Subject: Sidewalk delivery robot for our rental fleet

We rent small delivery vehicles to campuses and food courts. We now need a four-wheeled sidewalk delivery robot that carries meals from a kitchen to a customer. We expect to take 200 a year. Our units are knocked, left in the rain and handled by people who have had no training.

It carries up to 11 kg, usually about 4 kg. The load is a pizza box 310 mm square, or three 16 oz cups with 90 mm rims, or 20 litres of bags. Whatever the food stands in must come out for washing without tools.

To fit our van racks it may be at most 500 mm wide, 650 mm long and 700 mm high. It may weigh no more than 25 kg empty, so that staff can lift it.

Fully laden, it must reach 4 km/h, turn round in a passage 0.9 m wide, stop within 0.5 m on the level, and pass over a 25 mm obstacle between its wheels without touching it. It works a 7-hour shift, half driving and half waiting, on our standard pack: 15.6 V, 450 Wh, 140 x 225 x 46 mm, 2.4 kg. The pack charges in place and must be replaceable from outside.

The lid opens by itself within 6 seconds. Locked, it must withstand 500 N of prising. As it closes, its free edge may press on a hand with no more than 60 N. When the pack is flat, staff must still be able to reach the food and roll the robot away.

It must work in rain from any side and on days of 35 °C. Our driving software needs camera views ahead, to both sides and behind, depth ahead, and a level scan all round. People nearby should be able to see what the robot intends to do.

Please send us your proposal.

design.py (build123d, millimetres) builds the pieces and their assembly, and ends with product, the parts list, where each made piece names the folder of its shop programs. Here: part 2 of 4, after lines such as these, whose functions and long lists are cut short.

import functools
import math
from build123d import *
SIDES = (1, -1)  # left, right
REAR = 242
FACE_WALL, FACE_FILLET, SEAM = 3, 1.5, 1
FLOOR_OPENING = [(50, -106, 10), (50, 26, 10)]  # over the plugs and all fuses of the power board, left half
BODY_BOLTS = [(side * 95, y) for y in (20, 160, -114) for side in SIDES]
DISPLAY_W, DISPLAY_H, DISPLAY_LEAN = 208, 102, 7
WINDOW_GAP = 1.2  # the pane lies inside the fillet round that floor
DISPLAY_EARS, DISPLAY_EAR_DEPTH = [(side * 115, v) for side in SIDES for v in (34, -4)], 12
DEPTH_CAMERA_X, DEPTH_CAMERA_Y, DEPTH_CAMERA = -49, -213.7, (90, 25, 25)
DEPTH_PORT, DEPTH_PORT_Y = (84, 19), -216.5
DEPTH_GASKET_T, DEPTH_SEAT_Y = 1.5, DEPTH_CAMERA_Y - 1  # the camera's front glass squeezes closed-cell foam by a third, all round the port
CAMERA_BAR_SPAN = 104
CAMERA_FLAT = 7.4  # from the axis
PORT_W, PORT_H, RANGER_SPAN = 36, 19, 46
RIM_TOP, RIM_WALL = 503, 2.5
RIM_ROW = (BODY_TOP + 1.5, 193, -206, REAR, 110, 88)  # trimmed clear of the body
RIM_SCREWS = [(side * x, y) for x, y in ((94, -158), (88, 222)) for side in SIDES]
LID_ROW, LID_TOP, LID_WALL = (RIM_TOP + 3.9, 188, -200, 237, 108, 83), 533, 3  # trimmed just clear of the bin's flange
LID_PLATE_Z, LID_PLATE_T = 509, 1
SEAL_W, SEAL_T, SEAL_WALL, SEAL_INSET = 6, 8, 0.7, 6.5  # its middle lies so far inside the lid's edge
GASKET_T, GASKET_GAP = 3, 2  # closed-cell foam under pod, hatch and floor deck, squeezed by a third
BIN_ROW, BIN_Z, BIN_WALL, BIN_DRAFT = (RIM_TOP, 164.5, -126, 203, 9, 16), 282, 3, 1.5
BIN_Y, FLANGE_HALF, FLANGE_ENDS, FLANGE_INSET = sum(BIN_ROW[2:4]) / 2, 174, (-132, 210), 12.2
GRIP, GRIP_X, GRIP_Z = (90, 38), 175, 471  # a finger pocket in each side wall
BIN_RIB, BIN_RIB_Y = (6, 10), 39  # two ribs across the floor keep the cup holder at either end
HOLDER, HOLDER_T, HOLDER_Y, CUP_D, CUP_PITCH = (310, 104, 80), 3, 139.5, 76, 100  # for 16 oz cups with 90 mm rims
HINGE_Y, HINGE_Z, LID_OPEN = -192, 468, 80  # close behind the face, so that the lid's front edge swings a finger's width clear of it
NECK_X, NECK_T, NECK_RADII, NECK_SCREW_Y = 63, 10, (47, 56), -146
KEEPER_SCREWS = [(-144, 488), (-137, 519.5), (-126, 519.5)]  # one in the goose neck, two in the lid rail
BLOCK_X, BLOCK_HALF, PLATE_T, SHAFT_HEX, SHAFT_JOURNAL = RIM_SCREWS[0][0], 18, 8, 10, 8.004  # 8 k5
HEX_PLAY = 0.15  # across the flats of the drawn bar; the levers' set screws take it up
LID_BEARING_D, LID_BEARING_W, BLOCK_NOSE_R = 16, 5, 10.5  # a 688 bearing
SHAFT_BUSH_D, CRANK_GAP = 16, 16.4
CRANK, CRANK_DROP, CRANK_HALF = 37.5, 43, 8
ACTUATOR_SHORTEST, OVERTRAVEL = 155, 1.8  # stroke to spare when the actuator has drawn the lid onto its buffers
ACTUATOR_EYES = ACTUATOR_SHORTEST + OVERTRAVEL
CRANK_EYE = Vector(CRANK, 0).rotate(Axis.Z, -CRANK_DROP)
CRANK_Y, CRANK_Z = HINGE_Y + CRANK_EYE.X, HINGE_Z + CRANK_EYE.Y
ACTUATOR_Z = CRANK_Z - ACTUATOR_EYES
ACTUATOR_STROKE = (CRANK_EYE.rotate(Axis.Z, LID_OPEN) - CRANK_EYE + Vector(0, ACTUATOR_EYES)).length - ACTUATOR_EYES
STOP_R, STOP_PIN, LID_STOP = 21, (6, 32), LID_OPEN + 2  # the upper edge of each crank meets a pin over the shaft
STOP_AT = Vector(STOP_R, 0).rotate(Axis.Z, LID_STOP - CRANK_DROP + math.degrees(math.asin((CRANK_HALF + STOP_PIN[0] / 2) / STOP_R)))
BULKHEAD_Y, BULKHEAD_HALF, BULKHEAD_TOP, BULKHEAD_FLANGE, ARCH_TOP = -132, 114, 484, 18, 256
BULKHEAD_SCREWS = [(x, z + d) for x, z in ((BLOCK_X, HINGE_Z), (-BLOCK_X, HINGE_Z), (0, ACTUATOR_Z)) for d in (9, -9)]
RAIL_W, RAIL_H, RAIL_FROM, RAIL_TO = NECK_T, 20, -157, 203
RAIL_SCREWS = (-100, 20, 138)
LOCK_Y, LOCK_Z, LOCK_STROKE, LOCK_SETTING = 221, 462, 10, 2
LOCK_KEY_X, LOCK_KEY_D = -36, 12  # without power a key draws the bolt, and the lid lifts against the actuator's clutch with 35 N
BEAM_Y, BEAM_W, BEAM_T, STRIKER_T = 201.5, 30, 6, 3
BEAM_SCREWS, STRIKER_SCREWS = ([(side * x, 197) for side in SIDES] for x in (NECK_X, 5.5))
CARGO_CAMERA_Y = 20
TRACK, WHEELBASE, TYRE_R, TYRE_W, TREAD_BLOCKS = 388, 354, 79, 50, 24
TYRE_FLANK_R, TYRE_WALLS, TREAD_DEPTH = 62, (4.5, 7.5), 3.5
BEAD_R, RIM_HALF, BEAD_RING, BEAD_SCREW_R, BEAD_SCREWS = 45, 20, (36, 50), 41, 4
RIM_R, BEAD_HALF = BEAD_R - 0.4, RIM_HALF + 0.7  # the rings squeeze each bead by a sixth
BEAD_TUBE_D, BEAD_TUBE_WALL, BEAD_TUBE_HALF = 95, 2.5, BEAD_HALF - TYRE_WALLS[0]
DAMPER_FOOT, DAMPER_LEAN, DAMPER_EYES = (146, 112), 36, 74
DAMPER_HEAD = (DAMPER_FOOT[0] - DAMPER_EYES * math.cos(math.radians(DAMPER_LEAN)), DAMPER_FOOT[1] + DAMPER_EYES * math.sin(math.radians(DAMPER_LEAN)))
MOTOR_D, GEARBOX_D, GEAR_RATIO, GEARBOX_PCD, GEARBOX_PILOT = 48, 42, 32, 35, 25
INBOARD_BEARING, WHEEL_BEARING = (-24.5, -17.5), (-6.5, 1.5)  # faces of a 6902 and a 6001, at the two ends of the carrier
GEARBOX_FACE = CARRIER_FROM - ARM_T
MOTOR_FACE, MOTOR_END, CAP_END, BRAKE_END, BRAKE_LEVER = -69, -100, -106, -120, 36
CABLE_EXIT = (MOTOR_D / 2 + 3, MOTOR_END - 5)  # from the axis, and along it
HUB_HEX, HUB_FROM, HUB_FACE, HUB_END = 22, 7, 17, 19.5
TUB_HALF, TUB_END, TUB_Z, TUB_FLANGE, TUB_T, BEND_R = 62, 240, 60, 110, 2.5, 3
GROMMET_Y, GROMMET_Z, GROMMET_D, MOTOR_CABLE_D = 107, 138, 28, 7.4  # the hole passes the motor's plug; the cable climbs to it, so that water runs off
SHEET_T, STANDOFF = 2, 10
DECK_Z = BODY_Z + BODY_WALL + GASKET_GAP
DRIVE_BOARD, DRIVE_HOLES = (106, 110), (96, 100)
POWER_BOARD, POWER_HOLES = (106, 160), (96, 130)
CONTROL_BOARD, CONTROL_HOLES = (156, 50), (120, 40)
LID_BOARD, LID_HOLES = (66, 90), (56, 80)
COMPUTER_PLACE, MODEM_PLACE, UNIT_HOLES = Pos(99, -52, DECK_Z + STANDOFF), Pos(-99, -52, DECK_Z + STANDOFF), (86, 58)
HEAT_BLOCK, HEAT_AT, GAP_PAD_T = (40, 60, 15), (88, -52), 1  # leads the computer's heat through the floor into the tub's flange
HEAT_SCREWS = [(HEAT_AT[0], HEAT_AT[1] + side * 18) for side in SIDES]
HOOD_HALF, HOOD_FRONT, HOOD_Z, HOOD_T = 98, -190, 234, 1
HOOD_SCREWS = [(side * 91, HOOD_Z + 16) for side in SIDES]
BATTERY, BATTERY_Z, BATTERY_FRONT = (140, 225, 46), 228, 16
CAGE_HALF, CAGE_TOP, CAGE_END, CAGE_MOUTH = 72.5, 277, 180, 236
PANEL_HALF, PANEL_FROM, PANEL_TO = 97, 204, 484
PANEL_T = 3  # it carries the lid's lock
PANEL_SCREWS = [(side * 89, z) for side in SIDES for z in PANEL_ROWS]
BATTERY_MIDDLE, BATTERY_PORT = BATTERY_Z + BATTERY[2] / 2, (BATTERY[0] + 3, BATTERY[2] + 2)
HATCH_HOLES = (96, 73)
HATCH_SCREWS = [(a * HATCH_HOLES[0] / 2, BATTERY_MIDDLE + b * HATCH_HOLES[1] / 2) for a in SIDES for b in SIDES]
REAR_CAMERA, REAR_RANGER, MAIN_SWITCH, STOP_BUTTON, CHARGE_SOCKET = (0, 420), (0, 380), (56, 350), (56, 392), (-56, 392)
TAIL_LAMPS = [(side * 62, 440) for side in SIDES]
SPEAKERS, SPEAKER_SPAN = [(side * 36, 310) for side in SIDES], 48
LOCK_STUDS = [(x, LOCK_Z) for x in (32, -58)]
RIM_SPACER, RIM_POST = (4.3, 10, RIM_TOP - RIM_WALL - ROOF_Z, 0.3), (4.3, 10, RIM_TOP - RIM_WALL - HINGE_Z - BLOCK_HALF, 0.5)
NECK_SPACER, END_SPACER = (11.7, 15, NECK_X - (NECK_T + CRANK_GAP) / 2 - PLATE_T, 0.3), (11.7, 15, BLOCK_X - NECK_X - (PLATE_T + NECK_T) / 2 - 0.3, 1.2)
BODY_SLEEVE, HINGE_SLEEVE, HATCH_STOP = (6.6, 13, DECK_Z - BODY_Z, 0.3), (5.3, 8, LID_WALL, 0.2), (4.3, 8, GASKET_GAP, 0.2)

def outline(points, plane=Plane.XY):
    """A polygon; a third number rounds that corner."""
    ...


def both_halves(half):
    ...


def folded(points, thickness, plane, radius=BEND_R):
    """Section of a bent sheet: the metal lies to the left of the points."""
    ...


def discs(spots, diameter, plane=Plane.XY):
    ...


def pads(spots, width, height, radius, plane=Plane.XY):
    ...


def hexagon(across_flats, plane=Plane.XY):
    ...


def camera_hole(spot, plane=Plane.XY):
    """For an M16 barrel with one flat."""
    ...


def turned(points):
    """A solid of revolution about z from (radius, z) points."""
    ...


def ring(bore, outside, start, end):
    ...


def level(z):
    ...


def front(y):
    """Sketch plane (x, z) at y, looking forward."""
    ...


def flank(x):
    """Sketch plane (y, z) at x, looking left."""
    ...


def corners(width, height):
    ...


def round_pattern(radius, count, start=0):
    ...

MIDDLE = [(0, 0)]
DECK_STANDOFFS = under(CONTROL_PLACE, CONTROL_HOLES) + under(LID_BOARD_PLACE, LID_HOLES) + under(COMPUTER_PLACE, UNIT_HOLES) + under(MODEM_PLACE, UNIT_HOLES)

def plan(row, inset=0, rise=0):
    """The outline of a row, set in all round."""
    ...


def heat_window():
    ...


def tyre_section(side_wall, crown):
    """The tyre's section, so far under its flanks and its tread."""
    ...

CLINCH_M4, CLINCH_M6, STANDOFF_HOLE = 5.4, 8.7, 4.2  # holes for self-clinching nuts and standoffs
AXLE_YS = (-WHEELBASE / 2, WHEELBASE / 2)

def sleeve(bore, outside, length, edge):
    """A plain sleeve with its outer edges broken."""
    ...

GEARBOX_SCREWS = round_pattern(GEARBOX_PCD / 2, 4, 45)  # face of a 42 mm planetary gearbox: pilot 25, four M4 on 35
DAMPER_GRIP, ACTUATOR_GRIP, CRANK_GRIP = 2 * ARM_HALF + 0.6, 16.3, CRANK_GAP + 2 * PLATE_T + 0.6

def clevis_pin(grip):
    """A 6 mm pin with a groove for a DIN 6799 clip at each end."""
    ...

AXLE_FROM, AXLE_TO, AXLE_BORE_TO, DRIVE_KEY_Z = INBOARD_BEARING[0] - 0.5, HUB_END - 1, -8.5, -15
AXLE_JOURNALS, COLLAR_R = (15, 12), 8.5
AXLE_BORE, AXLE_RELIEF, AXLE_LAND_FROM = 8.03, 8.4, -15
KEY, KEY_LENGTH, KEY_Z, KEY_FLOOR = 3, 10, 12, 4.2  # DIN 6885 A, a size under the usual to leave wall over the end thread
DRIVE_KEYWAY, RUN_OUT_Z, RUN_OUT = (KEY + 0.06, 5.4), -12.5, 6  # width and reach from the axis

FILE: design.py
def key_outline(x, z=KEY_Z):
    with BuildSketch(flank(x)) as sketch:
        with Locations((0, z)):
            SlotOverall(KEY_LENGTH, KEY, rotation=90)
    return sketch.sketch


def run_out():
    """A window in the axle's collar, in which the keyway ends. The gearbox's key slides in both: only the wheel bearings place the axle."""
    with BuildSketch(flank(3)) as sketch:
        with Locations((0, RUN_OUT_Z)):
            SlotOverall(RUN_OUT, DRIVE_KEYWAY[0], rotation=90)
    return sketch.sketch


def make_axle():
    (inner, outer), (width, reach) = (d / 2 for d in AXLE_JOURNALS), DRIVE_KEYWAY
    with BuildPart() as part:
        add(turned([(0, AXLE_BORE_TO), (AXLE_BORE / 2, AXLE_BORE_TO), (AXLE_BORE / 2, AXLE_LAND_FROM), (AXLE_RELIEF / 2, AXLE_LAND_FROM - 0.5), (AXLE_RELIEF / 2, AXLE_FROM),
                    (inner - 0.5, AXLE_FROM), (inner, AXLE_FROM + 0.5), (inner, INBOARD_BEARING[1]), (COLLAR_R, INBOARD_BEARING[1]), (COLLAR_R, WHEEL_BEARING[0]), (outer, WHEEL_BEARING[0]),
                    (outer, AXLE_TO - 0.5), (outer - 0.5, AXLE_TO), (2.5, AXLE_TO), (2.5, AXLE_TO - 11), (2.1, AXLE_TO - 11), (2.1, AXLE_TO - 14), (0, AXLE_TO - 14)]))
        extrude(key_outline(KEY_FLOOR), amount=KEY, mode=Mode.SUBTRACT)
        extrude(run_out(), amount=COLLAR_R, mode=Mode.SUBTRACT)
        extrude(pads([(reach / 2, 0)], reach, width, 0, level(AXLE_FROM)), amount=RUN_OUT_Z - AXLE_FROM, mode=Mode.SUBTRACT)
    return part.part


def make_axle_key():
    with BuildPart() as part:
        extrude(key_outline(KEY_FLOOR), amount=KEY)
    return part.part


def make_wheel_hub():
    start = WHEEL_BEARING[1]
    with BuildPart() as part:
        add(turned([(0, start), (8.2, start), (8.5, start + 0.6), (8.5, HUB_END - 0.3), (8.2, HUB_END), (0, HUB_END)]))
        extrude(hexagon(HUB_HEX, level(HUB_FROM)), amount=HUB_FACE - HUB_FROM)
        with BuildSketch():
            Circle(6.015)
            Rectangle(7.4, KEY, align=(Align.MIN, Align.CENTER))
        extrude(amount=HUB_END, mode=Mode.SUBTRACT)
    return part.part


BEAD_HOLES = round_pattern(BEAD_SCREW_R, BEAD_SCREWS, 45)
RIM_WEB = 14  # middle of the web, and the parting
RIM_FILLET = 1.5  # where the web meets hub and barrel


def make_wheel_rim():
    low, high = RIM_WEB - 1.5, RIM_WEB + 1.5
    with BuildPart() as part:
        add(turned([(0, 9), (15, 9), (15.2, low, RIM_FILLET), (RIM_R - 3.2, low, RIM_FILLET), (RIM_R - 2.6, -RIM_HALF), (RIM_R - 0.4, -RIM_HALF), (RIM_R, RIM_WEB), (RIM_R - 0.1, RIM_HALF),
                    (RIM_R - 2.9, RIM_HALF), (RIM_R - 3.1, high, RIM_FILLET), (15.4, high, RIM_FILLET), (15.2, HUB_END), (0, HUB_END)]))
        with Locations(*BEAD_HOLES):
            add(turned([(0, -RIM_HALF), (2.8, -RIM_HALF), (3.2, RIM_WEB), (3.1, RIM_HALF), (0, RIM_HALF)]))
        for side in SIDES:
            extrude(discs(BEAD_HOLES, 2.3, level(side * RIM_HALF)), amount=-side * 8.5, mode=Mode.SUBTRACT)
        extrude(hexagon(HUB_HEX + 0.4, level(8)), amount=HUB_FACE - 8, taper=0.6, mode=Mode.SUBTRACT)
        extrude(discs(MIDDLE, 17.2, level(HUB_FACE)), amount=3, mode=Mode.SUBTRACT)
    return part.part


def make_bead_ring():
    with BuildPart() as part:
        with BuildSketch():
            Circle(BEAD_RING[1])
            Circle(BEAD_RING[0], mode=Mode.SUBTRACT)
            add(discs(BEAD_HOLES, 3.2), mode=Mode.SUBTRACT)
        extrude(amount=SHEET_T)
    return part.part


def make_bead_tube():  # backs the tyre's beads against the bead rings
    return ring(BEAD_TUBE_D - 2 * BEAD_TUBE_WALL, BEAD_TUBE_D, -BEAD_TUBE_HALF, BEAD_TUBE_HALF)


def make_hub_cap():
    return turned([(2.75, 0), (18, 0), (18, 2), (12, 6), (5.5, 6), (5.5, 3), (2.75, 3)])


def make_tyre_fill():
    with BuildPart() as part:
        revolve(tyre_section(*TYRE_WALLS), Axis.Z)
        Cylinder(BEAD_TUBE_D / 2, TYRE_W, mode=Mode.SUBTRACT)
    return part.part


# ---------------------------------------------------------------- inside the body

DECK_TOP, TIE_BAR_Y, TIE_BAR_W = DECK_Z + SHEET_T, -68, 6
BATTERY_RAIL = (10, 14)
RAIL_HOLES = [(y, BATTERY_Z - BATTERY_RAIL[1] / 2) for y in (20, 120, 220)]
DOCK_X, DOCK_Y, DOCK_SCREWS = -14, -6.5, [(side * 18, 0) for side in SIDES]  # off centre, so that the pack goes home one way up only
DOCK, DOCK_PLUG, CHARGE_PORT_Y = (48, 22, 22), (26, 12), 13


def make_floor_deck():
    with BuildPart() as part:
        with BuildSketch():
            add(outline(both_halves([(80, -188, 8), (80, -134, 6), (150, -134, 36), (150, 180, 46)])))
            add([outline(both_halves(FLOOR_OPENING)), heat_window()], mode=Mode.SUBTRACT)
            add(pads([(0, TIE_BAR_Y)], 104, TIE_BAR_W, 0))
            add(pads([(0, 95)], 120, 114, 15), mode=Mode.SUBTRACT)
            add(discs(BODY_BOLTS, 6.6), mode=Mode.SUBTRACT)
            add(discs(DECK_STANDOFFS, STANDOFF_HOLE), mode=Mode.SUBTRACT)
        extrude(amount=SHEET_T)
    return part.part


def make_deck_gasket():
    """Presses the body onto the tub whatever its wall, and dams the floor's openings."""
    with BuildPart() as part:
        with BuildSketch():
            add(outline(both_halves([(122, -130, 12), (122, 172, 12)])))
            add([outline(both_halves([(82, -114, 8), (82, 156, 8)])), heat_window()], mode=Mode.SUBTRACT)
            add(discs(BODY_BOLTS, BODY_SLEEVE[1] + 1), mode=Mode.SUBTRACT)
        extrude(amount=GASKET_T)
    return part.part


def make_heat_block():
    with BuildPart() as part:
        Box(*HEAT_BLOCK, align=(Align.CENTER, Align.CENTER, Align.MIN))
        extrude(discs([(0, y - HEAT_AT[1]) for _, y in HEAT_SCREWS], 4), amount=HEAT_BLOCK[2], mode=Mode.SUBTRACT)
    return part.part


def make_drip_hood():
    """A gutter over the control board: what falls through the rim while the lid is open runs off its ends, to the floor's drains."""
    lip, top = HOOD_Z + 9, HOOD_SCREWS[0][1] + 7
    with BuildPart() as part:
        extrude(folded([(HOOD_FRONT, lip), (HOOD_FRONT, HOOD_Z), (BULKHEAD_Y, HOOD_Z), (BULKHEAD_Y, top)], HOOD_T, flank(-HOOD_HALF)), amount=2 * HOOD_HALF)
        with BuildSketch(front(BULKHEAD_Y)):
            add(pads([(0, top)], 2 * HOOD_HALF - 28, 2 * (top - lip), 4))
            add(discs(HOOD_SCREWS, 4.5))
        extrude(amount=HOOD_T, mode=Mode.SUBTRACT)
    return part.part


def make_battery_cage():
    inner, roof = CAGE_HALF - SHEET_T, CAGE_TOP - SHEET_T
    with BuildPart() as part:
        extrude(folded([(-106, DECK_TOP), (-inner, DECK_TOP), (-inner, roof), (inner, roof), (inner, DECK_TOP), (106, DECK_TOP)], SHEET_T, front(CAGE_MOUTH)), amount=CAGE_MOUTH)
        extrude(folded([(10, CAGE_TOP), (DOCK_Y - SHEET_T, CAGE_TOP), (DOCK_Y - SHEET_T, BATTERY_Z + 12)], SHEET_T, flank(DOCK_X - 28)), amount=56)
        with BuildSketch(flank(-110)):
            add(pads([(CAGE_END / 2, DECK_TOP)], 100, 56, 8))
            add(pads([(CAGE_END / 2, 246)], 100, 28, 8))
            add(pads([(CAGE_MOUTH, DECK_TOP)], 2 * (CAGE_MOUTH - CAGE_END), 64, 8))
            add(discs(RAIL_HOLES, 3.4))
        extrude(amount=220, mode=Mode.SUBTRACT)
        with BuildSketch():
            add(discs(BODY_BOLTS[:4], 7))
            add(pads([(0, y) for y in (52, 128)], 100, 58, 10))
        extrude(amount=CAGE_TOP, mode=Mode.SUBTRACT)
        extrude(discs([(DOCK_X + x, BATTERY_MIDDLE) for x, _ in DOCK_SCREWS], 3.4, front(DOCK_Y)), amount=SHEET_T, mode=Mode.SUBTRACT)
    return part.part


def make_battery_rail():
    """It begins with a ramp right behind the port's sill, and ends in a block that stops the pack short of its dock."""
    (width, height), end = BATTERY_RAIL, REAR - 1
    with BuildPart() as part:
        extrude(outline([(0, -height), (end, -height), (end, -3), (end - 12, 0), (BATTERY_FRONT, 0), (BATTERY_FRONT, 24, 3), (0, 24, 3)]), amount=width)
        extrude(discs([(y, z - BATTERY_Z) for y, z in RAIL_HOLES], 2.3), amount=width, mode=Mode.SUBTRACT)
    return part.part


def make_bulkhead():
    flat = BULKHEAD_HALF - SHEET_T - BEND_R
    back = BULKHEAD_Y + SHEET_T
    with BuildPart() as part:
        extrude(folded([(BULKHEAD_Y, BULKHEAD_TOP), (BULKHEAD_Y, DECK_TOP), (-103, DECK_TOP)], SHEET_T, flank(-flat)), amount=2 * flat)
        extrude(folded([(BULKHEAD_HALF, back - BULKHEAD_FLANGE), (BULKHEAD_HALF, back), (-BULKHEAD_HALF, back), (-BULKHEAD_HALF, back - BULKHEAD_FLANGE)], SHEET_T, level(BULKHEAD_TOP)), amount=195 - BULKHEAD_TOP)
        with BuildSketch(front(-100)):
            add(pads([(0, DECK_TOP)], 160, 2 * (ARCH_TOP - DECK_TOP), 20))
            add(pads([(side * 52, 378) for side in SIDES], 64, 94, 14))
            add(discs(BULKHEAD_SCREWS, 4.5))
            add(discs(HOOD_SCREWS, CLINCH_M4))
        extrude(amount=-100 - BULKHEAD_Y, mode=Mode.SUBTRACT)
        extrude(discs(BODY_BOLTS[4:], 7, level(DECK_TOP)), amount=SHEET_T, mode=Mode.SUBTRACT)
    return part.part


def standing_plate(profile, reach):
    """A plate that stands out from the bulkhead on two M4 screws in its foot."""
    with BuildPart() as part:
        extrude(profile, amount=PLATE_T)
        holes = [(side * 9, PLATE_T / 2) for side in SIDES]
        extrude(discs(holes, 4, flank(reach)), amount=-7.5, mode=Mode.SUBTRACT)
        extrude(discs(holes, 3.3, flank(reach)), amount=-9.5, mode=Mode.SUBTRACT)
    return part.part


BLOCK_SEAT = LID_BEARING_D - 0.01  # M7
BLOCK_SCREW = RIM_SCREWS[0][1] - HINGE_Y


def make_bearing_block():  # seat for a 688 bearing
    reach = BULKHEAD_Y - HINGE_Y
    upper = [(0, BLOCK_NOSE_R), (8, BLOCK_NOSE_R, 10), (22, BLOCK_HALF, 10), (reach, BLOCK_HALF)]
    with BuildSketch() as profile:
        Circle(BLOCK_NOSE_R)
        add(outline([*upper, *((u, -v, *radius) for u, v, *radius in reversed(upper))]))
    with BuildPart() as part:
        add(standing_plate(profile.sketch, reach))
        extrude(discs(MIDDLE, BLOCK_SEAT, level(PLATE_T)), amount=-LID_BEARING_W, mode=Mode.SUBTRACT)
        extrude(discs(MIDDLE, LID_BEARING_D - 3), amount=PLATE_T, mode=Mode.SUBTRACT)
        for side in SIDES:
            extrude(discs([(BLOCK_SCREW, PLATE_T / 2)], 4, front(side * BLOCK_HALF)), amount=side * 10, mode=Mode.SUBTRACT)
            extrude(discs([(BLOCK_SCREW, PLATE_T / 2)], 3.3, front(side * BLOCK_HALF)), amount=side * 12.5, mode=Mode.SUBTRACT)
    return part.part


SPINE_HEAD = (HINGE_Y - CRANK_Y, HINGE_Z - ACTUATOR_Z)
SPINE_HOLES = [((0, 0), 6), (SPINE_HEAD, SHAFT_BUSH_D), (tuple(STOP_AT + SPINE_HEAD)[:2], STOP_PIN[0] - 0.02)]
SPINE_NECK = [(15, -48, 10), (18.3, -40, 10), (18.3, -14, 10), (10, 0), (0, 0), (0, -8), (9, -17, 4), (9, -31, 10), (0, -55, 10)]  # from its head


def make_actuator_spine():
    """Ties the actuator's foot to the middle of the lid shaft, which takes its thrust off shaft and bulkhead. Its neck steps round the camera bar."""
    reach, (x, y) = BULKHEAD_Y - CRANK_Y, SPINE_HEAD
    with BuildSketch() as profile:
        add(outline([(reach, -14), (reach, 14), (-16, 14, 5), *((x + u, y + v, *radius) for u, v, *radius in SPINE_NECK), (-34, -14, 10)]))
        add(discs([SPINE_HEAD], SHAFT_BUSH_D + 7))
        with Locations(STOP_AT / 2 + SPINE_HEAD):
            SlotCenterToCenter(STOP_R, STOP_PIN[0] + 7, rotation=STOP_AT.get_angle(Vector(1, 0)))
        for spot, diameter in SPINE_HOLES:
            add(discs([spot], diameter), mode=Mode.SUBTRACT)
    return standing_plate(profile.sketch, reach)


def shaft_section(play=0, plane=Plane.XY):
    return hexagon(SHAFT_HEX + play, plane.rotated((0, 0, 30)))


SHAFT_SHOULDER, SHAFT_STEP = BLOCK_X - PLATE_T / 2, (9.8, 0.5)  # a round step keeps the hexagon's corners off the bearing's shield
SHAFT_END = SHAFT_SHOULDER + LID_BEARING_W + 0.5


def make_lid_shaft():
    end, r, (step_d, step) = SHAFT_END, SHAFT_JOURNAL / 2, SHAFT_STEP
    with BuildPart() as part:
        add(turned([(0, -end), (3.5, -end), (r, 0.5 - end), (r, end - 0.5), (3.5, end), (0, end)]))
        Cylinder(step_d / 2, 2 * SHAFT_SHOULDER)
        extrude(shaft_section(), amount=SHAFT_SHOULDER - step, both=True)
    return part.part


SHAFT_BUSH = (SHAFT_HEX, SHAFT_BUSH_D - 0.1, CRANK_GAP, 0.5)


def make_shaft_bush():
    """Runs in the spine's head and keeps the two cranks apart."""
    with BuildPart() as part:
        add(sleeve(*SHAFT_BUSH))
        extrude(shaft_section(HEX_PLAY), amount=CRANK_GAP, mode=Mode.SUBTRACT)
    return part.part


def lever(profile, thickness):
    """A lever on the hexagon shaft, with an M4 set screw in its hub."""
    with BuildPart() as part:
        extrude(profile, amount=thickness)
        extrude(shaft_section(HEX_PLAY), amount=thickness, mode=Mode.SUBTRACT)
        extrude(discs([(0, thickness / 2)], 4, flank(0)), amount=-12, mode=Mode.SUBTRACT)
    return part.part


def make_lid_crank():
    """The actuator's pin runs in its reamed eye, and drives the lid both ways. Its lower edge is cut back over the depth camera."""
    arm = ((0, -5), (16, -5), (CRANK, -CRANK_HALF), (CRANK, CRANK_HALF), (0, CRANK_HALF))
    with BuildSketch() as profile:
        Circle(10)
        add(outline(arm), rotation=-CRANK_DROP)
        add(discs([CRANK_EYE], 2 * CRANK_HALF))
        add(discs([CRANK_EYE], 6), mode=Mode.SUBTRACT)
    return lever(profile.sketch, PLATE_T)


NECK_TOP, NECK_SCREW = LID_PLATE_Z + LID_PLATE_T - HINGE_Z, NECK_SCREW_Y - HINGE_Y
NECK_KEEPER = (KEEPER_SCREWS[0][0] - HINGE_Y, KEEPER_SCREWS[0][1] - HINGE_Z)


def make_goose_neck():
    inner, outer = NECK_RADII
    droop, mean = -24, (inner + outer) / 2
    elbow = Vector(mean, 0).rotate(Axis.Z, droop)
    with BuildSketch() as profile:
        Circle(outer)
        Circle(inner, mode=Mode.SUBTRACT)
        add(outline([(0, 0), (2 * elbow.X, 2 * elbow.Y), (80, NECK_TOP), (NECK_SCREW - 11, NECK_TOP), (NECK_SCREW - 11, 20)]), mode=Mode.INTERSECT)
        add(outline([(NECK_SCREW - 11, 35), (NECK_SCREW + 8, 12), (NECK_SCREW + 8, NECK_TOP), (NECK_SCREW - 11, NECK_TOP)]))
        add(outline([tuple(Vector(u, v).rotate(Axis.Z, droop))[:2] for u, v in ((0, -8), (outer - 6, -6), (outer, 0), (mean, 6), (0, 8))]))
        Circle(10)
        fillet(profile.vertices().sort_by_distance(Vector(inner, 6).rotate(Axis.Z, droop))[0], 3)
    with BuildPart() as part:
        add(lever(profile.sketch, NECK_T))
        extrude(discs([(NECK_SCREW, NECK_T / 2)], 5, front(NECK_TOP)), amount=13.5, mode=Mode.SUBTRACT)
        extrude(discs([(NECK_SCREW, NECK_T / 2)], 4.2, front(NECK_TOP)), amount=16, mode=Mode.SUBTRACT)
        extrude(discs([NECK_KEEPER], 4), amount=NECK_T, mode=Mode.SUBTRACT)
    return part.part


def make_lid_keeper():
    """Ties rail to goose neck inside the locked bay, so that the lid stays on without its outer screws."""
    (y, z), _, (rear, high) = KEEPER_SCREWS
    with BuildPart() as part:
        with BuildSketch():
            add(outline([(y - 5, z - 5, 4.5), (y + 5, z - 5, 4.5), (y + 5, high - 6, 2), (rear + 6, high - 6, 3), (rear + 6, high + 6, 3), (y - 5, high + 6, 3)]))
            add(discs(KEEPER_SCREWS, 4.5), mode=Mode.SUBTRACT)
        extrude(amount=SHEET_T)
    return part.part


RAIL_KEEPERS = [(y, z - LID_PLATE_Z - LID_PLATE_T) for y, z in KEEPER_SCREWS[1:]]


def make_lid_rail():
    """Between its two lands it leaves 1 mm for elastic glue; its tail steps over the lock beam."""
    step = BEAM_Y - BEAM_W / 2 - 2
    with BuildPart() as part:
        extrude(outline([(RAIL_FROM, 0), (step, 0), (step, BEAM_T, 1.5), (RAIL_TO, BEAM_T), (RAIL_TO, RAIL_H - 3.5), (182, RAIL_H), (164, RAIL_H), (160, RAIL_H - 1),
                         (-126, RAIL_H - 1), (-130, RAIL_H), (RAIL_FROM + 8, RAIL_H)]), amount=RAIL_W)
        extrude(discs([(NECK_SCREW_Y, RAIL_W / 2)], 5.5, front(0)), amount=-RAIL_H, mode=Mode.SUBTRACT)
        extrude(discs([(y, RAIL_W / 2) for y in RAIL_SCREWS], 3.3, front(0)), amount=-RAIL_H, mode=Mode.SUBTRACT)
        extrude(discs([(y, RAIL_W / 2) for y in RAIL_SCREWS], 4, front(0)), amount=-10, mode=Mode.SUBTRACT)
        extrude(discs([(BEAM_SCREWS[0][1], RAIL_W / 2)], 4, front(0)), amount=-RAIL_H, mode=Mode.SUBTRACT)
        extrude(discs(RAIL_KEEPERS, 4), amount=RAIL_W, mode=Mode.SUBTRACT)
    return part.part


def make_lock_beam():
    """Carries the striker's pull into both rails."""
    with BuildPart() as part:
        extrude(pads([(0, BEAM_Y)], 2 * NECK_X + RAIL_W, BEAM_W, 0), amount=BEAM_T)
        extrude(discs(BEAM_SCREWS, 4.5), amount=BEAM_T, mode=Mode.SUBTRACT)
        extrude(discs(STRIKER_SCREWS, 4), amount=BEAM_T, mode=Mode.SUBTRACT)
    return part.part


LINING_SCREWS = [(side * NECK_X, y) for side in SIDES for y in RAIL_SCREWS]
HARNESS_WINDOW, HARNESS_AT = (17, 20), (NECK_X - 12, NECK_SCREW_Y - 3)


def make_inner_lid():
    with BuildPart() as part:
        with BuildSketch():
            add(plan(LID_ROW, LID_WALL + 1, -LID_ROW[0]))
            add(pads([(side * (NECK_X - 0.5), NECK_SCREW_Y) for side in SIDES], NECK_T + 5, 26, 2), mode=Mode.SUBTRACT)
            add(pads([HARNESS_AT], *HARNESS_WINDOW, 2), mode=Mode.SUBTRACT)
            add(pads([(0, LOCK_Y)], 26, 5, 1), mode=Mode.SUBTRACT)
            add(discs(LINING_SCREWS + BEAM_SCREWS, 4.5), mode=Mode.SUBTRACT)
            add(camera_hole((0, CARGO_CAMERA_Y)), mode=Mode.SUBTRACT)
        extrude(amount=LID_PLATE_T)
    return part.part


def make_lid_insulation():
    with BuildPart() as part:
        extrude(outline([(0, -145, 3), (64, -145, 40), (64, 175, 45), (0, 175, 3)], level(-RAIL_H / 2)), amount=RAIL_H)
    return part.part


def bin_flange(grow=0):
    """It is narrower than the rim's land all round: whatever its size, the bin's wall meets the rim before its flange meets the seal."""
    nose, tail = FLANGE_ENDS[0] - grow, FLANGE_ENDS[1] + grow
    with BuildSketch() as sketch:
        add(plan(LID_ROW, FLANGE_INSET - grow, -LID_ROW[0]))
        add(outline(both_halves([(FLANGE_HALF + grow, nose), (FLANGE_HALF + grow, tail)])), mode=Mode.INTERSECT)
        fillet([vertex for end in (0, -1) for vertex in sketch.vertices().group_by(Axis.Y)[end]], 10 + grow)
    return sketch.sketch


def make_lid_seal():
    """One hollow ring round all openings of the rim. Squeezed by 2 it pushes back with 22 N/m, or 6.6 N m; weight and actuator give 12."""
    path, (_, half, nose, tail, _, _) = plan(LID_ROW, SEAL_INSET, -LID_ROW[0]).wire(), LID_ROW
    with BuildPart() as part:
        for wall, mode in ((0, Mode.ADD), (SEAL_WALL, Mode.SUBTRACT)):
            with BuildSketch(front((nose + tail) / 2)):
                with Locations((half - SEAL_INSET, SEAL_T - SEAL_W / 2)):
                    Circle(SEAL_W / 2 - wall)
                    Rectangle(SEAL_W - 2 * wall, SEAL_T - SEAL_W / 2 - wall, align=(Align.CENTER, Align.MAX))
            sweep(path=path, mode=mode)
    return part.part


BEAM_TOP = LID_PLATE_Z + LID_PLATE_T + BEAM_T


def make_striker():
    """Hooks over the lock beam; its tip is tapered to find the lock's mouth, and its notch has a lead-in for the bolt."""
    back, top, tip = LOCK_Y + STRIKER_T / 2, BEAM_TOP + STRIKER_T, LOCK_Z - 15
    with BuildPart() as part:
        extrude(folded([(back, tip), (back, top), (STRIKER_SCREWS[0][1] - 8, top)], STRIKER_T, flank(-11)), amount=22)
        with BuildSketch(front(back)):
            add(outline([(-11, LOCK_Z - 7), (-9, LOCK_Z - 5), (-2, LOCK_Z - 5, 1), (-2, LOCK_Z + 6, 1), (-11, LOCK_Z + 6)]))
            add([outline([(side * 8, tip), (side * 11, tip), (side * 11, tip + 4)]) for side in SIDES])
        extrude(amount=STRIKER_T, mode=Mode.SUBTRACT)
        extrude(discs(STRIKER_SCREWS, 4.8, level(top)), amount=-STRIKER_T, mode=Mode.SUBTRACT)
    return part.part


def bin_form(wall, past=0):
    """The bin's outside, or the room in it: its floor, 320 square, takes the box of a 305 mm pizza."""
    with BuildPart() as part:
        loft([plan(BIN_ROW, BIN_DRAFT + wall, BIN_Z - RIM_TOP + wall), plan(BIN_ROW, wall, past)], ruled=True)
        fillet(part.edges().group_by(Axis.Z)[0], 6.5 - wall)
        with BuildPart() as pockets:
            with Locations((0, BIN_Y, GRIP_Z)):
                Box(2 * (GRIP_X - wall), GRIP[0] - 2 * wall, GRIP[1] - 2 * wall)
            fillet(pockets.edges(), 6.5 - wall)
        for side in SIDES:
            y, half, top = BIN_Y + side * BIN_RIB_Y, BIN_RIB[0] / 2 + wall, BIN_Z + BIN_RIB[1] + wall
            extrude(outline([(y - half, BIN_Z), (y + half, BIN_Z), (y + half, top, half - 0.5), (y - half, top, half - 0.5)], Plane.YZ), amount=GRIP_X, both=True, mode=Mode.SUBTRACT)
    return part.part


def make_cargo_bin():
    with BuildPart() as part:
        add(bin_form(0))
        extrude(level(RIM_TOP) * bin_flange(), amount=BIN_WALL)
        add(bin_form(BIN_WALL, BIN_WALL), mode=Mode.SUBTRACT)
        fillet(part.faces().sort_by(Axis.Z)[-1].inner_wires()[0].edges(), BIN_WALL)
        pocketed = part.faces().filter_by(lambda face: face.inner_wires() and face.normal_at().X * face.center().X < -1)
        fillet([edge for face in pocketed for edge in face.inner_wires()[0].edges()], BIN_WALL)
    return part.part


def make_cup_holder():
    length, width, height = HOLDER
    with BuildPart() as part:
        extrude(folded([(-width / 2, 0), (-width / 2, height), (width / 2, height), (width / 2, 0)], HOLDER_T, flank(-length / 2)), amount=length)
        extrude(discs([(k * CUP_PITCH, 0) for k in (-1, 0, 1)], CUP_D, level(height)), amount=HOLDER_T, mode=Mode.SUBTRACT)
    return part.part


def make_bin_cushion():
    """Firm foam: through it the battery cage, and not the rim, carries most of the cargo."""
    with BuildPart() as part:
        extrude(pads(MIDDLE, 136, 170, 10), amount=BIN_Z - CAGE_TOP)
    return part.part


SPEAKER_SCREWS = [(x + side * SPEAKER_SPAN / 2, z) for x, z in SPEAKERS for side in SIDES]
REAR_RANGER_SCREWS = [(REAR_RANGER[0] + side * RANGER_SPAN / 2, REAR_RANGER[1]) for side in SIDES]


def make_actuator_pin():
    return clevis_pin(ACTUATOR_GRIP)


def make_crank_pin():
    return clevis_pin(CRANK_GRIP)


def make_body_sleeve():
    return sleeve(*BODY_SLEEVE)


def make_hinge_sleeve():
    return sleeve(*HINGE_SLEEVE)


def make_hatch_stop():
    return sleeve(*HATCH_STOP)


def make_rim_spacer():
    return sleeve(*RIM_SPACER)


def make_rim_post():
    return sleeve(*RIM_POST)


def make_neck_spacer():
    return sleeve(*NECK_SPACER)


def make_end_spacer():
    return sleeve(*END_SPACER)

def make_rear_panel():
    with BuildPart() as part:
        extrude(outline(both_halves([(PANEL_HALF, PANEL_FROM, 10), (PANEL_HALF, PANEL_TO, 10)])), amount=PANEL_T)
        with BuildSketch():
            add(pads([(0, BATTERY_MIDDLE)], *BATTERY_PORT, 4))
            add(pads([REAR_RANGER], PORT_W - 2, PORT_H - 2, 5))
            add(pads([MAIN_SWITCH], 19.8, 12.9, 0))  # cut-out of a 21 x 15 snap-in rocker, for panels of 2 to 3 mm
            add(camera_hole(REAR_CAMERA))
            add(discs([STOP_BUTTON, CHARGE_SOCKET], 16.5))
            with Locations((LOCK_KEY_X, LOCK_Z)):
                SlotCenterToCenter(2 * LOCK_SETTING, LOCK_KEY_D + 0.5, rotation=90)
            add(discs(TAIL_LAMPS, 10.5))
            add(discs(PANEL_SCREWS, 4.5))
            add(discs(HATCH_SCREWS, CLINCH_M4))
            add(discs(LOCK_STUDS, 4))
            add(discs(SPEAKER_SCREWS, 3.4))
            add(discs(REAR_RANGER_SCREWS, 2.4))
            add(discs([(x + u, z + v) for x, z in SPEAKERS for u, v in MIDDLE + round_pattern(6.5, 6) + round_pattern(13, 12)], 3.5))
        extrude(amount=PANEL_T, mode=Mode.SUBTRACT)
    return part.part


def make_battery_hatch():
    with BuildPart() as part:
        with BuildSketch():
            RectangleRounded(BATTERY_PORT[0] + 20, HATCH_HOLES[1] + 13, 8)
            add(discs(corners(*HATCH_HOLES), 4.5), mode=Mode.SUBTRACT)
        extrude(amount=SHEET_T)
    return part.part


def make_hatch_gasket():
    with BuildPart() as part:
        with BuildSketch():
            RectangleRounded(BATTERY_PORT[0] + 12, BATTERY_PORT[1] + 12, 10)
            RectangleRounded(*BATTERY_PORT, 4, mode=Mode.SUBTRACT)
        extrude(amount=GASKET_T)
    return part.part


HATCH_PAD_T = 8


def make_hatch_pad():
    """Firm foam: its two ends lie between the screws and hold the battery in its dock with three times its weight."""
    with BuildPart() as part:
        with BuildSketch():
            add(pads([(side * HATCH_HOLES[0] / 2, 0) for side in SIDES], 26, BATTERY[2] - 4, 4))
            add(pads([(0, 8)], HATCH_HOLES[0], 10, 0))
        extrude(amount=HATCH_PAD_T)
    return part.part


# ---------------------------------------------------------------- bought units

def make_gearbox():
    with BuildPart() as part:
        add(turned([(5, MOTOR_FACE), (GEARBOX_D / 2, MOTOR_FACE), (GEARBOX_D / 2, GEARBOX_FACE), (GEARBOX_PILOT / 2, GEARBOX_FACE), (GEARBOX_PILOT / 2, GEARBOX_FACE + 2),
                    (4.03, GEARBOX_FACE + 2), (4.03, GEARBOX_FACE - 10), (17, GEARBOX_FACE - 10), (17, MOTOR_FACE + 3), (5, MOTOR_FACE + 3)]))
        extrude(discs(GEARBOX_SCREWS, 4, level(GEARBOX_FACE)), amount=-8, mode=Mode.SUBTRACT)
    return part.part


def make_gearbox_output():
    """Planet carrier with its keyed 8 mm shaft."""
    tip = GEARBOX_FACE + 20
    with BuildPart() as part:
        add(turned([(0, MOTOR_FACE + 14), (4.5, MOTOR_FACE + 14), (4.5, MOTOR_FACE + 3.2), (16.5, MOTOR_FACE + 3.2), (16.5, GEARBOX_FACE - 10.2), (3.99, GEARBOX_FACE - 10.2),
                    (3.99, tip - 0.5), (3.5, tip), (0, tip)]))
        extrude(key_outline(2.2, DRIVE_KEY_Z), amount=KEY)
    return part.part


def make_motor_stator():
    """A sealed can, with the wound core on its front flange."""
    r = MOTOR_D / 2
    return turned([(2.53, MOTOR_END), (r, MOTOR_END), (r, MOTOR_FACE - 0.6), (r - 0.6, MOTOR_FACE), (2.53, MOTOR_FACE), (2.53, MOTOR_END + 5), (17.5, MOTOR_END + 5),
                   (17.5, MOTOR_FACE - 4), (r - 1.5, MOTOR_FACE - 4), (r - 1.5, MOTOR_END + 1.5), (2.53, MOTOR_END + 1.5)])


def make_motor_rotor():
    """Brake disc, the 43 mm magnet bell and the sun pinion on one shaft."""
    return turned([(0, CAP_END - 4), (11, CAP_END - 4), (11, CAP_END - 2), (2.5, CAP_END - 2), (2.5, MOTOR_END + 2.5), (21.5, MOTOR_END + 2.5), (21.5, MOTOR_FACE - 8), (18, MOTOR_FACE - 8),
                   (18, MOTOR_END + 4), (2.5, MOTOR_END + 4), (2.5, MOTOR_FACE + 4), (4, MOTOR_FACE + 4), (4, MOTOR_FACE + 13), (0, MOTOR_FACE + 13)])


def make_hall_sensor_cap():
    """The cable's jacket is potted into a boss at its side."""
    r, (reach, z) = MOTOR_D / 2, CABLE_EXIT
    with BuildPart() as part:
        add(turned([(3, CAP_END), (r - 1, CAP_END), (r, CAP_END + 1), (r, MOTOR_END), (r - 2, MOTOR_END), (r - 2, CAP_END + 2), (3, CAP_END + 2)]))
        extrude(discs([(0, z)], MOTOR_CABLE_D + 2, front(reach)), amount=11)
    return part.part


def make_motor_brake():
    """Its release lever latches past centre, so that a dead robot can be pushed."""
    with BuildPart() as part:
        add(turned([(0, BRAKE_END), (14, BRAKE_END), (15, BRAKE_END + 1), (15, CAP_END), (12, CAP_END), (12, CAP_END - 4.3), (0, CAP_END - 4.3)]))
        extrude(pads([(0, -BRAKE_LEVER / 2)], 8, BRAKE_LEVER, 3, level(BRAKE_END + 3)), amount=3)
    return part.part


def make_lid_actuator():
    with BuildPart() as part:
        add(turned([(0, 44), (11, 44), (11, 134), (8.04, 134), (8.04, 70 + ACTUATOR_STROKE), (9.54, 70 + ACTUATOR_STROKE), (9.54, 60 - OVERTRAVEL), (0, 60 - OVERTRAVEL)]))
        extrude(pads([(-14, 0)], 56, 28, 14, level(19)), amount=25)
        extrude(discs([(-28, 0)], 26, level(44)), amount=56)
        extrude(discs(MIDDLE, 16, level(19)), amount=-26)
        extrude(pads([(0, 3)], PLATE_T + 0.4, 26, 0, front(10)), amount=20, mode=Mode.SUBTRACT)
        extrude(discs(MIDDLE, 6, flank(-10)), amount=20, mode=Mode.SUBTRACT)
    return part.part


def make_actuator_rod():
    with BuildPart() as part:
        add(turned([(0, 60), (9.5, 60), (9.5, 70), (8, 70), (8, ACTUATOR_EYES + 7), (7, ACTUATOR_EYES + 8), (0, ACTUATOR_EYES + 8)]))
        extrude(discs([(0, ACTUATOR_EYES)], 6, flank(-10)), amount=20, mode=Mode.SUBTRACT)
    return part.part


SOCKETS = {"JST GH 2": (4.2, 4.6), "JST GH 4": (6.6, 4.6), "JST PH 4": (10.2, 4.9), "JST ZH 2": (4.9, 3.8)}  # their mouths
LOCK_SOCKET = (-36, 6, -13)


def make_lid_lock():
    back = front(REAR - LOCK_Y)
    with BuildPart() as part:
        extrude(pads([(-13, 0)], 72, 26, 3, back), amount=30)
        extrude(pads([(-13, 0)], 104, 18, 3, back), amount=SHEET_T)
        Box(26, 8, 30, mode=Mode.SUBTRACT)
        extrude(pads(MIDDLE, 8.1, 8.1, 0, flank(-24)), amount=24, mode=Mode.SUBTRACT)
        extrude(pads(MIDDLE, 10.1, 12.1, 0, flank(-24)), amount=-10 - LOCK_STROKE, mode=Mode.SUBTRACT)
        extrude(pads([(x, 0) for x, _ in LOCK_STUDS], 4.5, 4.5 + 2 * LOCK_SETTING, 2, back), amount=SHEET_T, mode=Mode.SUBTRACT)  # it is set to the striker
        extrude(discs([(LOCK_KEY_X, 0)], LOCK_KEY_D, back), amount=-2 * SHEET_T)
        extrude(pads([(LOCK_KEY_X, 0)], 1.6, 6.5, 0, back.offset(-SHEET_T)), amount=-SHEET_T, mode=Mode.SUBTRACT)
        extrude(pads([LOCK_SOCKET[:2]], *SOCKETS["JST PH 4"], 0, level(LOCK_SOCKET[2])), amount=5, mode=Mode.SUBTRACT)
    return part.part


def make_lock_bolt():
    with BuildPart() as part:
        extrude(outline([(-24, -4), (-5, -4), (-3, -2.5), (-3, 4), (-24, 4)], front(4)), amount=8)
        extrude(pads(MIDDLE, 10, 12, 0, flank(-24)), amount=-10)
    return part.part


def make_battery():
    width, length, height = BATTERY
    with BuildPart() as part:
        extrude(pads(MIDDLE, width, height, 3, front(length)), amount=length)
        chamfer(part.edges().group_by(Axis.Y)[0], 2.5)
        extrude(pads([(0, -6)], 70, 20, 6, front(length)), amount=18, mode=Mode.SUBTRACT)
        extrude(pads(MIDDLE, 70, 32, 6, front(length - 3)), amount=15, mode=Mode.SUBTRACT)  # fingers hook behind the lip
        extrude(pads([(DOCK_X, 0)], DOCK_PLUG[0] + 0.4, DOCK_PLUG[1] + 0.4, 3, front(12)), amount=12, mode=Mode.SUBTRACT)
    return part.part


def make_battery_dock():
    width, depth, height = DOCK
    with BuildPart() as part:
        extrude(pads(MIDDLE, width, height, 3, front(depth)), amount=depth)
        extrude(pads(MIDDLE, *DOCK_PLUG, 3, front(depth)), amount=-12)
        chamfer(part.edges().group_by(Axis.Y)[-1], 2.5)
        extrude(discs(DOCK_SCREWS, 3, front(0)), amount=-8, mode=Mode.SUBTRACT)
        extrude(pads([(CHARGE_PORT_Y, 0)], 7.3, 7.3, 0, flank(width / 2)), amount=-6.5, mode=Mode.SUBTRACT)
    return part.part


def eared_box(height):
    """A boxed unit on a base plate with four holes."""
    with BuildPart() as part:
        extrude(pads(MIDDLE, 96, 76, 4), amount=2)
        extrude(pads(MIDDLE, 76, 76, 4), amount=height)
        extrude(discs(corners(*UNIT_HOLES), 3.4), amount=2, mode=Mode.SUBTRACT)
    return part.part


# Sockets in the top of the computer's carrier: x, y, width, depth
COMPUTER_H, MODEM_H, USB_C = 16, 22, (12.4, 6.9)
COMPUTER_SOCKETS = {"supply": (-29, 0, 7.3, 7.3), "control": (-26, -31, 10.2, 4.9), "hub": (0, -31, *USB_C), "lid": (24, -31, 19.2, 4.6), "modem": (-29, -15, 10.2, 4.9), "rear": (20, 31, 10.2, 4.9)}
MODEM_SOCKET = (28, -15)


def make_computer():
    with BuildPart() as part:
        add(eared_box(COMPUTER_H))
        extrude(pads([(x, 0) for x in range(-16, 36, 5)], 1.5, 46, 0, level(COMPUTER_H)), amount=18)
        with BuildSketch(level(COMPUTER_H)):
            for x, y, width, depth in COMPUTER_SOCKETS.values():
                add(pads([(x, y)], width, depth, 0))
        extrude(amount=-6.5, mode=Mode.SUBTRACT)
    return part.part


def make_modem():
    with BuildPart() as part:
        add(eared_box(MODEM_H))
        extrude(pads([MODEM_SOCKET], 10.2, 4.9, 0, level(MODEM_H)), amount=-5, mode=Mode.SUBTRACT)
    return part.part


DISPLAY_BACK, DISPLAY_SOCKET = 17, (-55, -36)
HUB_SCREWS, HUB_SOCKETS, HUB_UPLINK, HUB_SUPPLY = [(side * 90, 0) for side in SIDES], (-74, -56, -38, 38, 56, 74), 60, 24


def make_display():
    """64 x 32 LEDs at 3 mm pitch, in a frame with four ears."""
    with BuildPart() as part:
        extrude(pads(MIDDLE, 198, 98, 1, level(-FACE_WALL - 0.5)), amount=FACE_WALL + 0.5 - DISPLAY_BACK)
        with BuildSketch(level(-DISPLAY_EAR_DEPTH)):
            add(pads([(0, v) for _, v in DISPLAY_EARS[:2]], 239, 9, 4.5))
            add(discs(DISPLAY_EARS, 3.2), mode=Mode.SUBTRACT)
        extrude(amount=-2)
        with BuildSketch(level(-DISPLAY_BACK)):
            add(discs(HUB_SCREWS, 3))
            add(pads([DISPLAY_SOCKET], 12.8, 6.2, 0))
        extrude(amount=8, mode=Mode.SUBTRACT)
    return part.part


def make_display_window():
    with BuildPart() as part:
        extrude(pads(MIDDLE, DISPLAY_W - 2 * WINDOW_GAP, DISPLAY_H - 2 * WINDOW_GAP, 4), amount=2)
    return part.part


def make_usb_hub():
    with BuildPart() as part:
        extrude(pads(MIDDLE, 168, 30, 2), amount=-12)
        extrude(pads(MIDDLE, 190, 10, 5), amount=-2)
        extrude(discs(HUB_SCREWS, 3.4), amount=-2, mode=Mode.SUBTRACT)
        extrude(pads([(x, -7) for x in HUB_SOCKETS], 10.2, 4.9, 0, front(15)), amount=5, mode=Mode.SUBTRACT)
        extrude(pads([(HUB_SOCKETS[2], -7)], *USB_C, 0, front(15)), amount=7, mode=Mode.SUBTRACT)
        for x, mouth in ((HUB_UPLINK, USB_C), (HUB_SUPPLY, (7.3, 7.3))):
            extrude(pads([(x, -7)], *mouth, 0, front(-15)), amount=-7, mode=Mode.SUBTRACT)
    return part.part


DEPTH_CAMERA_SCREWS = [(side * 22.5, 0) for side in SIDES]  # two M3, 45 apart
CAMERA_BAR_SCREWS = [(side * CAMERA_BAR_SPAN / 2, 0) for side in SIDES]


def make_depth_camera():
    width, height, depth = DEPTH_CAMERA
    with BuildPart() as part:
        extrude(pads(MIDDLE, width, height, height / 2), amount=depth)
        with Locations(*[(x, 0, depth) for x in (-32, -14, 16, 33)]):
            Cone(3.5, 6, 1.5, align=(Align.CENTER, Align.CENTER, Align.MAX), mode=Mode.SUBTRACT)
        extrude(discs(DEPTH_CAMERA_SCREWS, 3), amount=5, mode=Mode.SUBTRACT)
    return part.part


def make_depth_gasket():
    with BuildPart() as part:
        with BuildSketch():
            SlotOverall(*DEPTH_CAMERA[:2])
            SlotOverall(*DEPTH_PORT, mode=Mode.SUBTRACT)
        extrude(amount=DEPTH_GASKET_T)
    return part.part


def make_camera_bar():
    with BuildPart() as part:
        with BuildSketch():
            SlotOverall(CAMERA_BAR_SPAN + 11, 11)
            add(discs(DEPTH_CAMERA_SCREWS + CAMERA_BAR_SCREWS, 3.4), mode=Mode.SUBTRACT)
        extrude(amount=SHEET_T)
    return part.part


def make_camera():
    with BuildPart() as part:
        add(turned([(0, 4), (3, 3.6), (5.5, 2), (7, 2), (7.5, 3), (9.5, 3), (10.5, 2), (10.5, 0), (8, 0), (8, -11), (5, -11), (5, -17), (0, -17)]))
        extrude(pads([(0, CAMERA_FLAT + 1)], 16, 2, 0), amount=-11, mode=Mode.SUBTRACT)
    return part.part


def make_rangefinder():
    with BuildPart() as part:
        extrude(pads(MIDDLE, PORT_W + 1.5, PORT_H + 1, 5), amount=-12)
        extrude(pads(MIDDLE, RANGER_SPAN + 6, 6, 3), amount=-2)
        extrude(discs([(side * RANGER_SPAN / 2, 0) for side in SIDES], 2.4), amount=-2, mode=Mode.SUBTRACT)
        extrude(discs([(side * 8, 0) for side in SIDES], 12), amount=-1, mode=Mode.SUBTRACT)
        extrude(pads(MIDDLE, *SOCKETS["JST GH 4"], 0, level(-12)), amount=3.5, mode=Mode.SUBTRACT)
    return part.part


def make_lamp():
    return turned([(0, 8), (9.5, 8, 5), (9.5, 0), (5, 0), (5, -11), (0, -11)])


def make_tail_lamp():
    with BuildPart() as part:
        add(make_lamp())
        extrude(pads(MIDDLE, *SOCKETS["JST GH 2"], 0, level(-11)), amount=3.5, mode=Mode.SUBTRACT)
    return part.part


def make_scanner():
    with BuildPart() as part:
        add(turned([(0, 0), (24, 0), (24, 12), (22, 13), (21, 13), (21, 15), (22, 15), (20.5, 37, 3), (0, 37)]))
        extrude(discs([(side * 15, 0) for side in SIDES], 3), amount=7, mode=Mode.SUBTRACT)
        extrude(pads(MIDDLE, *SOCKETS["JST GH 4"], 0), amount=3.5, mode=Mode.SUBTRACT)
    return part.part


def make_satellite_receiver():
    with BuildPart() as part:
        extrude(pads(MIDDLE, 44, 40, 5), amount=-11)
        extrude(pads(MIDDLE, *SOCKETS["JST GH 4"], 0, level(-11)), amount=3.5, mode=Mode.SUBTRACT)
    return part.part


def make_push_button():
    return turned([(0, 4), (7, 3.6), (7.5, 2.5), (10, 2), (11, 0), (8, 0), (8, -16), (4, -16), (4, -11), (0, -11)])


def make_charge_socket():
    """With its cap on."""
    return turned([(0, 3.9), (10, 3.9, 1), (10, 2), (11, 2), (11, 0), (8, 0), (8, -16), (0, -16)])


def make_main_switch():
    with BuildPart() as part:
        extrude(pads(MIDDLE, 21, 15, 0), amount=2)
        extrude(pads(MIDDLE, 19, 12.7, 0), amount=-11)
        extrude(pads(MIDDLE, 7.8, 4.8, 0), amount=-17.1)
        extrude(outline([(-8.3, 2), (8.3, 2), (8.3, 5.1), (-8.3, 3.1)], front(5)), amount=10)
    return part.part


def make_speaker():
    with BuildPart() as part:
        extrude(pads(MIDDLE, SPEAKER_SPAN + 8, 8, 4), amount=-5)
        add(turned([(0, 0), (20, 0), (20, -5), (12, -9), (12, -14), (0, -14)]))
        add(turned([(0, 0), (17, 0), (6, -4), (0, -3)]), mode=Mode.SUBTRACT)
        extrude(discs([(side * SPEAKER_SPAN / 2, 0) for side in SIDES], 3), amount=-5, mode=Mode.SUBTRACT)
        extrude(pads(MIDDLE, *SOCKETS["JST ZH 2"], 0, level(-14)), amount=3.5, mode=Mode.SUBTRACT)
    return part.part


def make_light_strip():
    with BuildPart() as part:
        with BuildSketch():
            add(plan(RIM_ROW, 8, -RIM_ROW[0]))
            add(plan(RIM_ROW, 13, -RIM_ROW[0]), mode=Mode.SUBTRACT)
            add(pads([(0, REAR)], 68, 40, 0), mode=Mode.SUBTRACT)
        extrude(amount=-3)
    return part.part


def make_grommet():
    """It goes onto the motor's cable before the plug does, and stays on it; its bore is stretched over the jacket."""
    r, bore = GROMMET_D / 2, MOTOR_CABLE_D / 2
    return turned([(bore, 2), (r + 2, 2), (r + 2, 0), (r, 0), (r, -TUB_T), (r + 1, -TUB_T), (r - 0.5, -TUB_T - 2), (bore, -TUB_T - 2)])


TIE_MOUNT_H = 4


def tie_bridge():
    with BuildPart() as part:
        extrude(pads(MIDDLE, 7, 5, 0), amount=TIE_MOUNT_H)
        extrude(pads([(0, 2)], 3.6, 1.6, 0, front(3)), amount=6, mode=Mode.SUBTRACT)
    return part.part


def make_tie_mount():
    with BuildPart() as part:
        extrude(pads(MIDDLE, 12.5, 12.5, 1), amount=1.2)
        add(tie_bridge())
    return part.part


def make_edge_guard():
    with BuildPart() as part:
        extrude(pads([(0.7, 0)], 4, 3, 0.9, Plane.YZ), amount=5, both=True)
        extrude(pads([(2, 0)], 4, LID_PLATE_T, 0, Plane.YZ), amount=5, both=True, mode=Mode.SUBTRACT)
    return part.part


def make_edge_clip():
    with BuildPart() as part:
        extrude(pads([(0, -2)], 7, 6.4, 0, front(5)), amount=10)
        extrude(pads(MIDDLE, SHEET_T, 10, 0), amount=-6, mode=Mode.SUBTRACT)
        add(tie_bridge())
    return part.part


# ---------------------------------------------------------------- circuit boards

BOARD_T, VOLTS, VOLTS_EMPTY = 1.6, 15.6, 12

# Nets on the plugs, pin by pin
DRIVE_LINK = ("GND", "CAN_H", "CAN_L", "V_RUN")
CONTROL_LINK = ("GND", "+5V", "GND", "CAN_H", "CAN_L", "ENABLE")
LID_LINK = ("+12V", "+12V", "GND", "GND", "CAN_H", "CAN_L", "ON", "COIL")
USB_NETS, DISPLAY_NETS = ("VBUS", "USB_DM", "USB_DP", "GND"), ("+5V", "GND", "DISPLAY_TX", "DISPLAY_RX")
LAMP_NETS, STRIP_NETS = ("V_FRONT", "LAMPS"), ("V_REAR", "STRIP")
REAR_NETS = {"left lamp": ("V_REAR", "TAIL"), "right lamp": ("V_REAR", "TAIL"), "stop": ("V_REAR", "COIL"), "switch": ("ON", "GND"), "lock": ("V_REAR", "LOCK", "SHUT", "SHUT_FEED"),
             "ranger": ("+5V", "SDA", "SCL", "GND"), "left speaker": ("SPK_P", "SPK_MID"), "right speaker": ("SPK_MID", "SPK_N")}


def ranger_nets(channel):
    return ("V_FRONT", f"SDA{channel}", f"SCL{channel}", "GND")


def motor_nets(motor):
    return (f"{motor}_U", f"V_{motor}", f"{motor}_V", f"{motor}_BRAKE", f"{motor}_W", "+5V", f"{motor}_HALL_U", f"{motor}_HALL_V", f"{motor}_HALL_W", "GND")


def bare_board(size, holes):
    with BuildPart() as part:
        with BuildSketch():
            RectangleRounded(*size, 3)
            add(discs(corners(*holes), 3.2), mode=Mode.SUBTRACT)
        extrude(amount=BOARD_T)
    return part.part


def make_power_board():
    return bare_board(POWER_BOARD, POWER_HOLES)


def make_drive_board():
    return bare_board(DRIVE_BOARD, DRIVE_HOLES)


def make_control_board():
    return bare_board(CONTROL_BOARD, CONTROL_HOLES)


def make_lid_board():
    return bare_board(LID_BOARD, LID_HOLES)


# ---------------------------------------------------------------- standard parts

@functools.cache
def button_screw(d, length, pinned=False):
    """ISO 7380; a pin in the socket keeps ordinary keys out."""
    head, high, key = {3: (5.7, 1.65, 2), 4: (7.6, 2.2, 2.5), 5: (9.5, 2.75, 3), 6: (10.5, 3.3, 4)}[d]
    with BuildPart() as part:
        add(turned([(0, -length), (0.38 * d, -length), (d / 2, 0.12 * d - length), (d / 2, 0), (head / 2, 0), (head / 2, 0.2 * high), (0.4 * head, 0.62 * high), (0.4 * d, high), (0, high)]))
        extrude(hexagon(key, level(high)), amount=-0.6 * high, mode=Mode.SUBTRACT)
        if pinned:
            extrude(discs(MIDDLE, 0.4 * key), amount=0.9 * high)
    return part.part


@functools.cache
def pan_screw(d, length, point=True):
    """Pan head with a cross recess: pointed for plastics, or ISO 7045."""
    head, high = (0.95 * d, 0.83 * d) if point else (d, 0.8 * d)
    with BuildPart() as part:
        add(turned([(0, -length), (d * (0.1 if point else 0.38), -length), (d / 2, d * (0.8 if point else 0.12) - length), (d / 2, 0), (head, 0), (head, 0.58 * high), (0.65 * head, high), (0, high)]))
        with BuildSketch(level(high)):
            Rectangle(d, d / 5)
            Rectangle(d / 5, d)
        extrude(amount=-high / 2, mode=Mode.SUBTRACT)
    return part.part


@functools.cache
def nut(d, across_flats, high, collar=0):
    with BuildPart() as part:
        extrude(hexagon(across_flats), amount=high)
        if collar:
            extrude(discs(MIDDLE, across_flats - 0.6, level(high)), amount=collar, taper=20)
        extrude(discs(MIDDLE, d), amount=high + collar, mode=Mode.SUBTRACT)
    return part.part


@functools.cache
def clinch_nut(d):
    shank, body, high = {4: (CLINCH_M4, 7.9, 2), 6: (CLINCH_M6, 11, 4)}[d]
    return turned([(d / 2, -0.9), (shank / 2, -0.9), (shank / 2, 0), (body / 2, 0), (body / 2, high), (d / 2, high)])


def set_screw(d, length):
    """ISO 4026."""
    with BuildPart() as part:
        add(turned([(0, -length), (0.38 * d, -length), (d / 2, 0.12 * d - length), (d / 2, 0), (0, 0)]))
        extrude(hexagon(d / 2), amount=-2, mode=Mode.SUBTRACT)
    return part.part


def dowel(d, length):
    """ISO 2338."""
    return turned([(0, 0), (0.4 * d, 0), (d / 2, d / 10), (d / 2, length - d / 10), (0.4 * d, length), (0, length)])


def clinch_stud(d, length):
    return turned([(0, 0), (d / 2, 0), (d / 2, length - 0.12 * d), (0.38 * d, length), (0, length)])


def make_lid_buffer():
    return turned([(0, 0), (4, 0), (3.35, RIM_TOP - LID_PLATE_Z), (0, RIM_TOP - LID_PLATE_Z)])


def make_gap_pad():
    with BuildPart() as part:
        extrude(pads(MIDDLE, *HEAT_BLOCK[:2], 0), amount=1.25 * GAP_PAD_T)
    return part.part


def make_e_clip():
    with BuildPart() as part:
        with BuildSketch():
            Circle(5.5)
            Circle(2.5, mode=Mode.SUBTRACT)
            Rectangle(6, 4.1, align=(Align.MIN, Align.CENTER), mode=Mode.SUBTRACT)
        extrude(amount=0.7)
    return part.part


# ---------------------------------------------------------------- where everything goes

UP, DOWN, AHEAD, ASTERN, LEFT, RIGHT = (0, 0, 1), (0, 0, -1), (0, -1, 0), (0, 1, 0), (1, 0, 0), (-1, 0, 0)


def at(x, y, z, way=UP, x_way=None):
    """A place whose z axis points the given way."""
    return Plane((x, y, z), x_dir=x_way or (ASTERN if way[0] else LEFT), z_dir=way).location


def out(side):
    return (side, 0, 0)


CORNERS = [(f"{end} {hand}", side, y) for end, y in zip(("front", "rear"), AXLE_YS) for hand, side in zip(("left", "right"), SIDES)]
CORNER_PLACES = [Pos(0, y, 0) * Rot(0, 0, 90 - 90 * side) for _, side, y in CORNERS]
AXLE = Pos(TRACK / 2, 0, TYRE_R) * Rot(0, 90, 0)
DAMPER = at(DAMPER_HEAD[0], 0, DAMPER_HEAD[1], (math.cos(math.radians(DAMPER_LEAN)), 0, -math.sin(math.radians(DAMPER_LEAN))))
MOTOR_PLACES = [place * AXLE * Rot(0, 0, 180 * (side * y > 0)) for place, (_, side, y) in zip(CORNER_PLACES, CORNERS)]  # cable toward the middle, lever toward the end
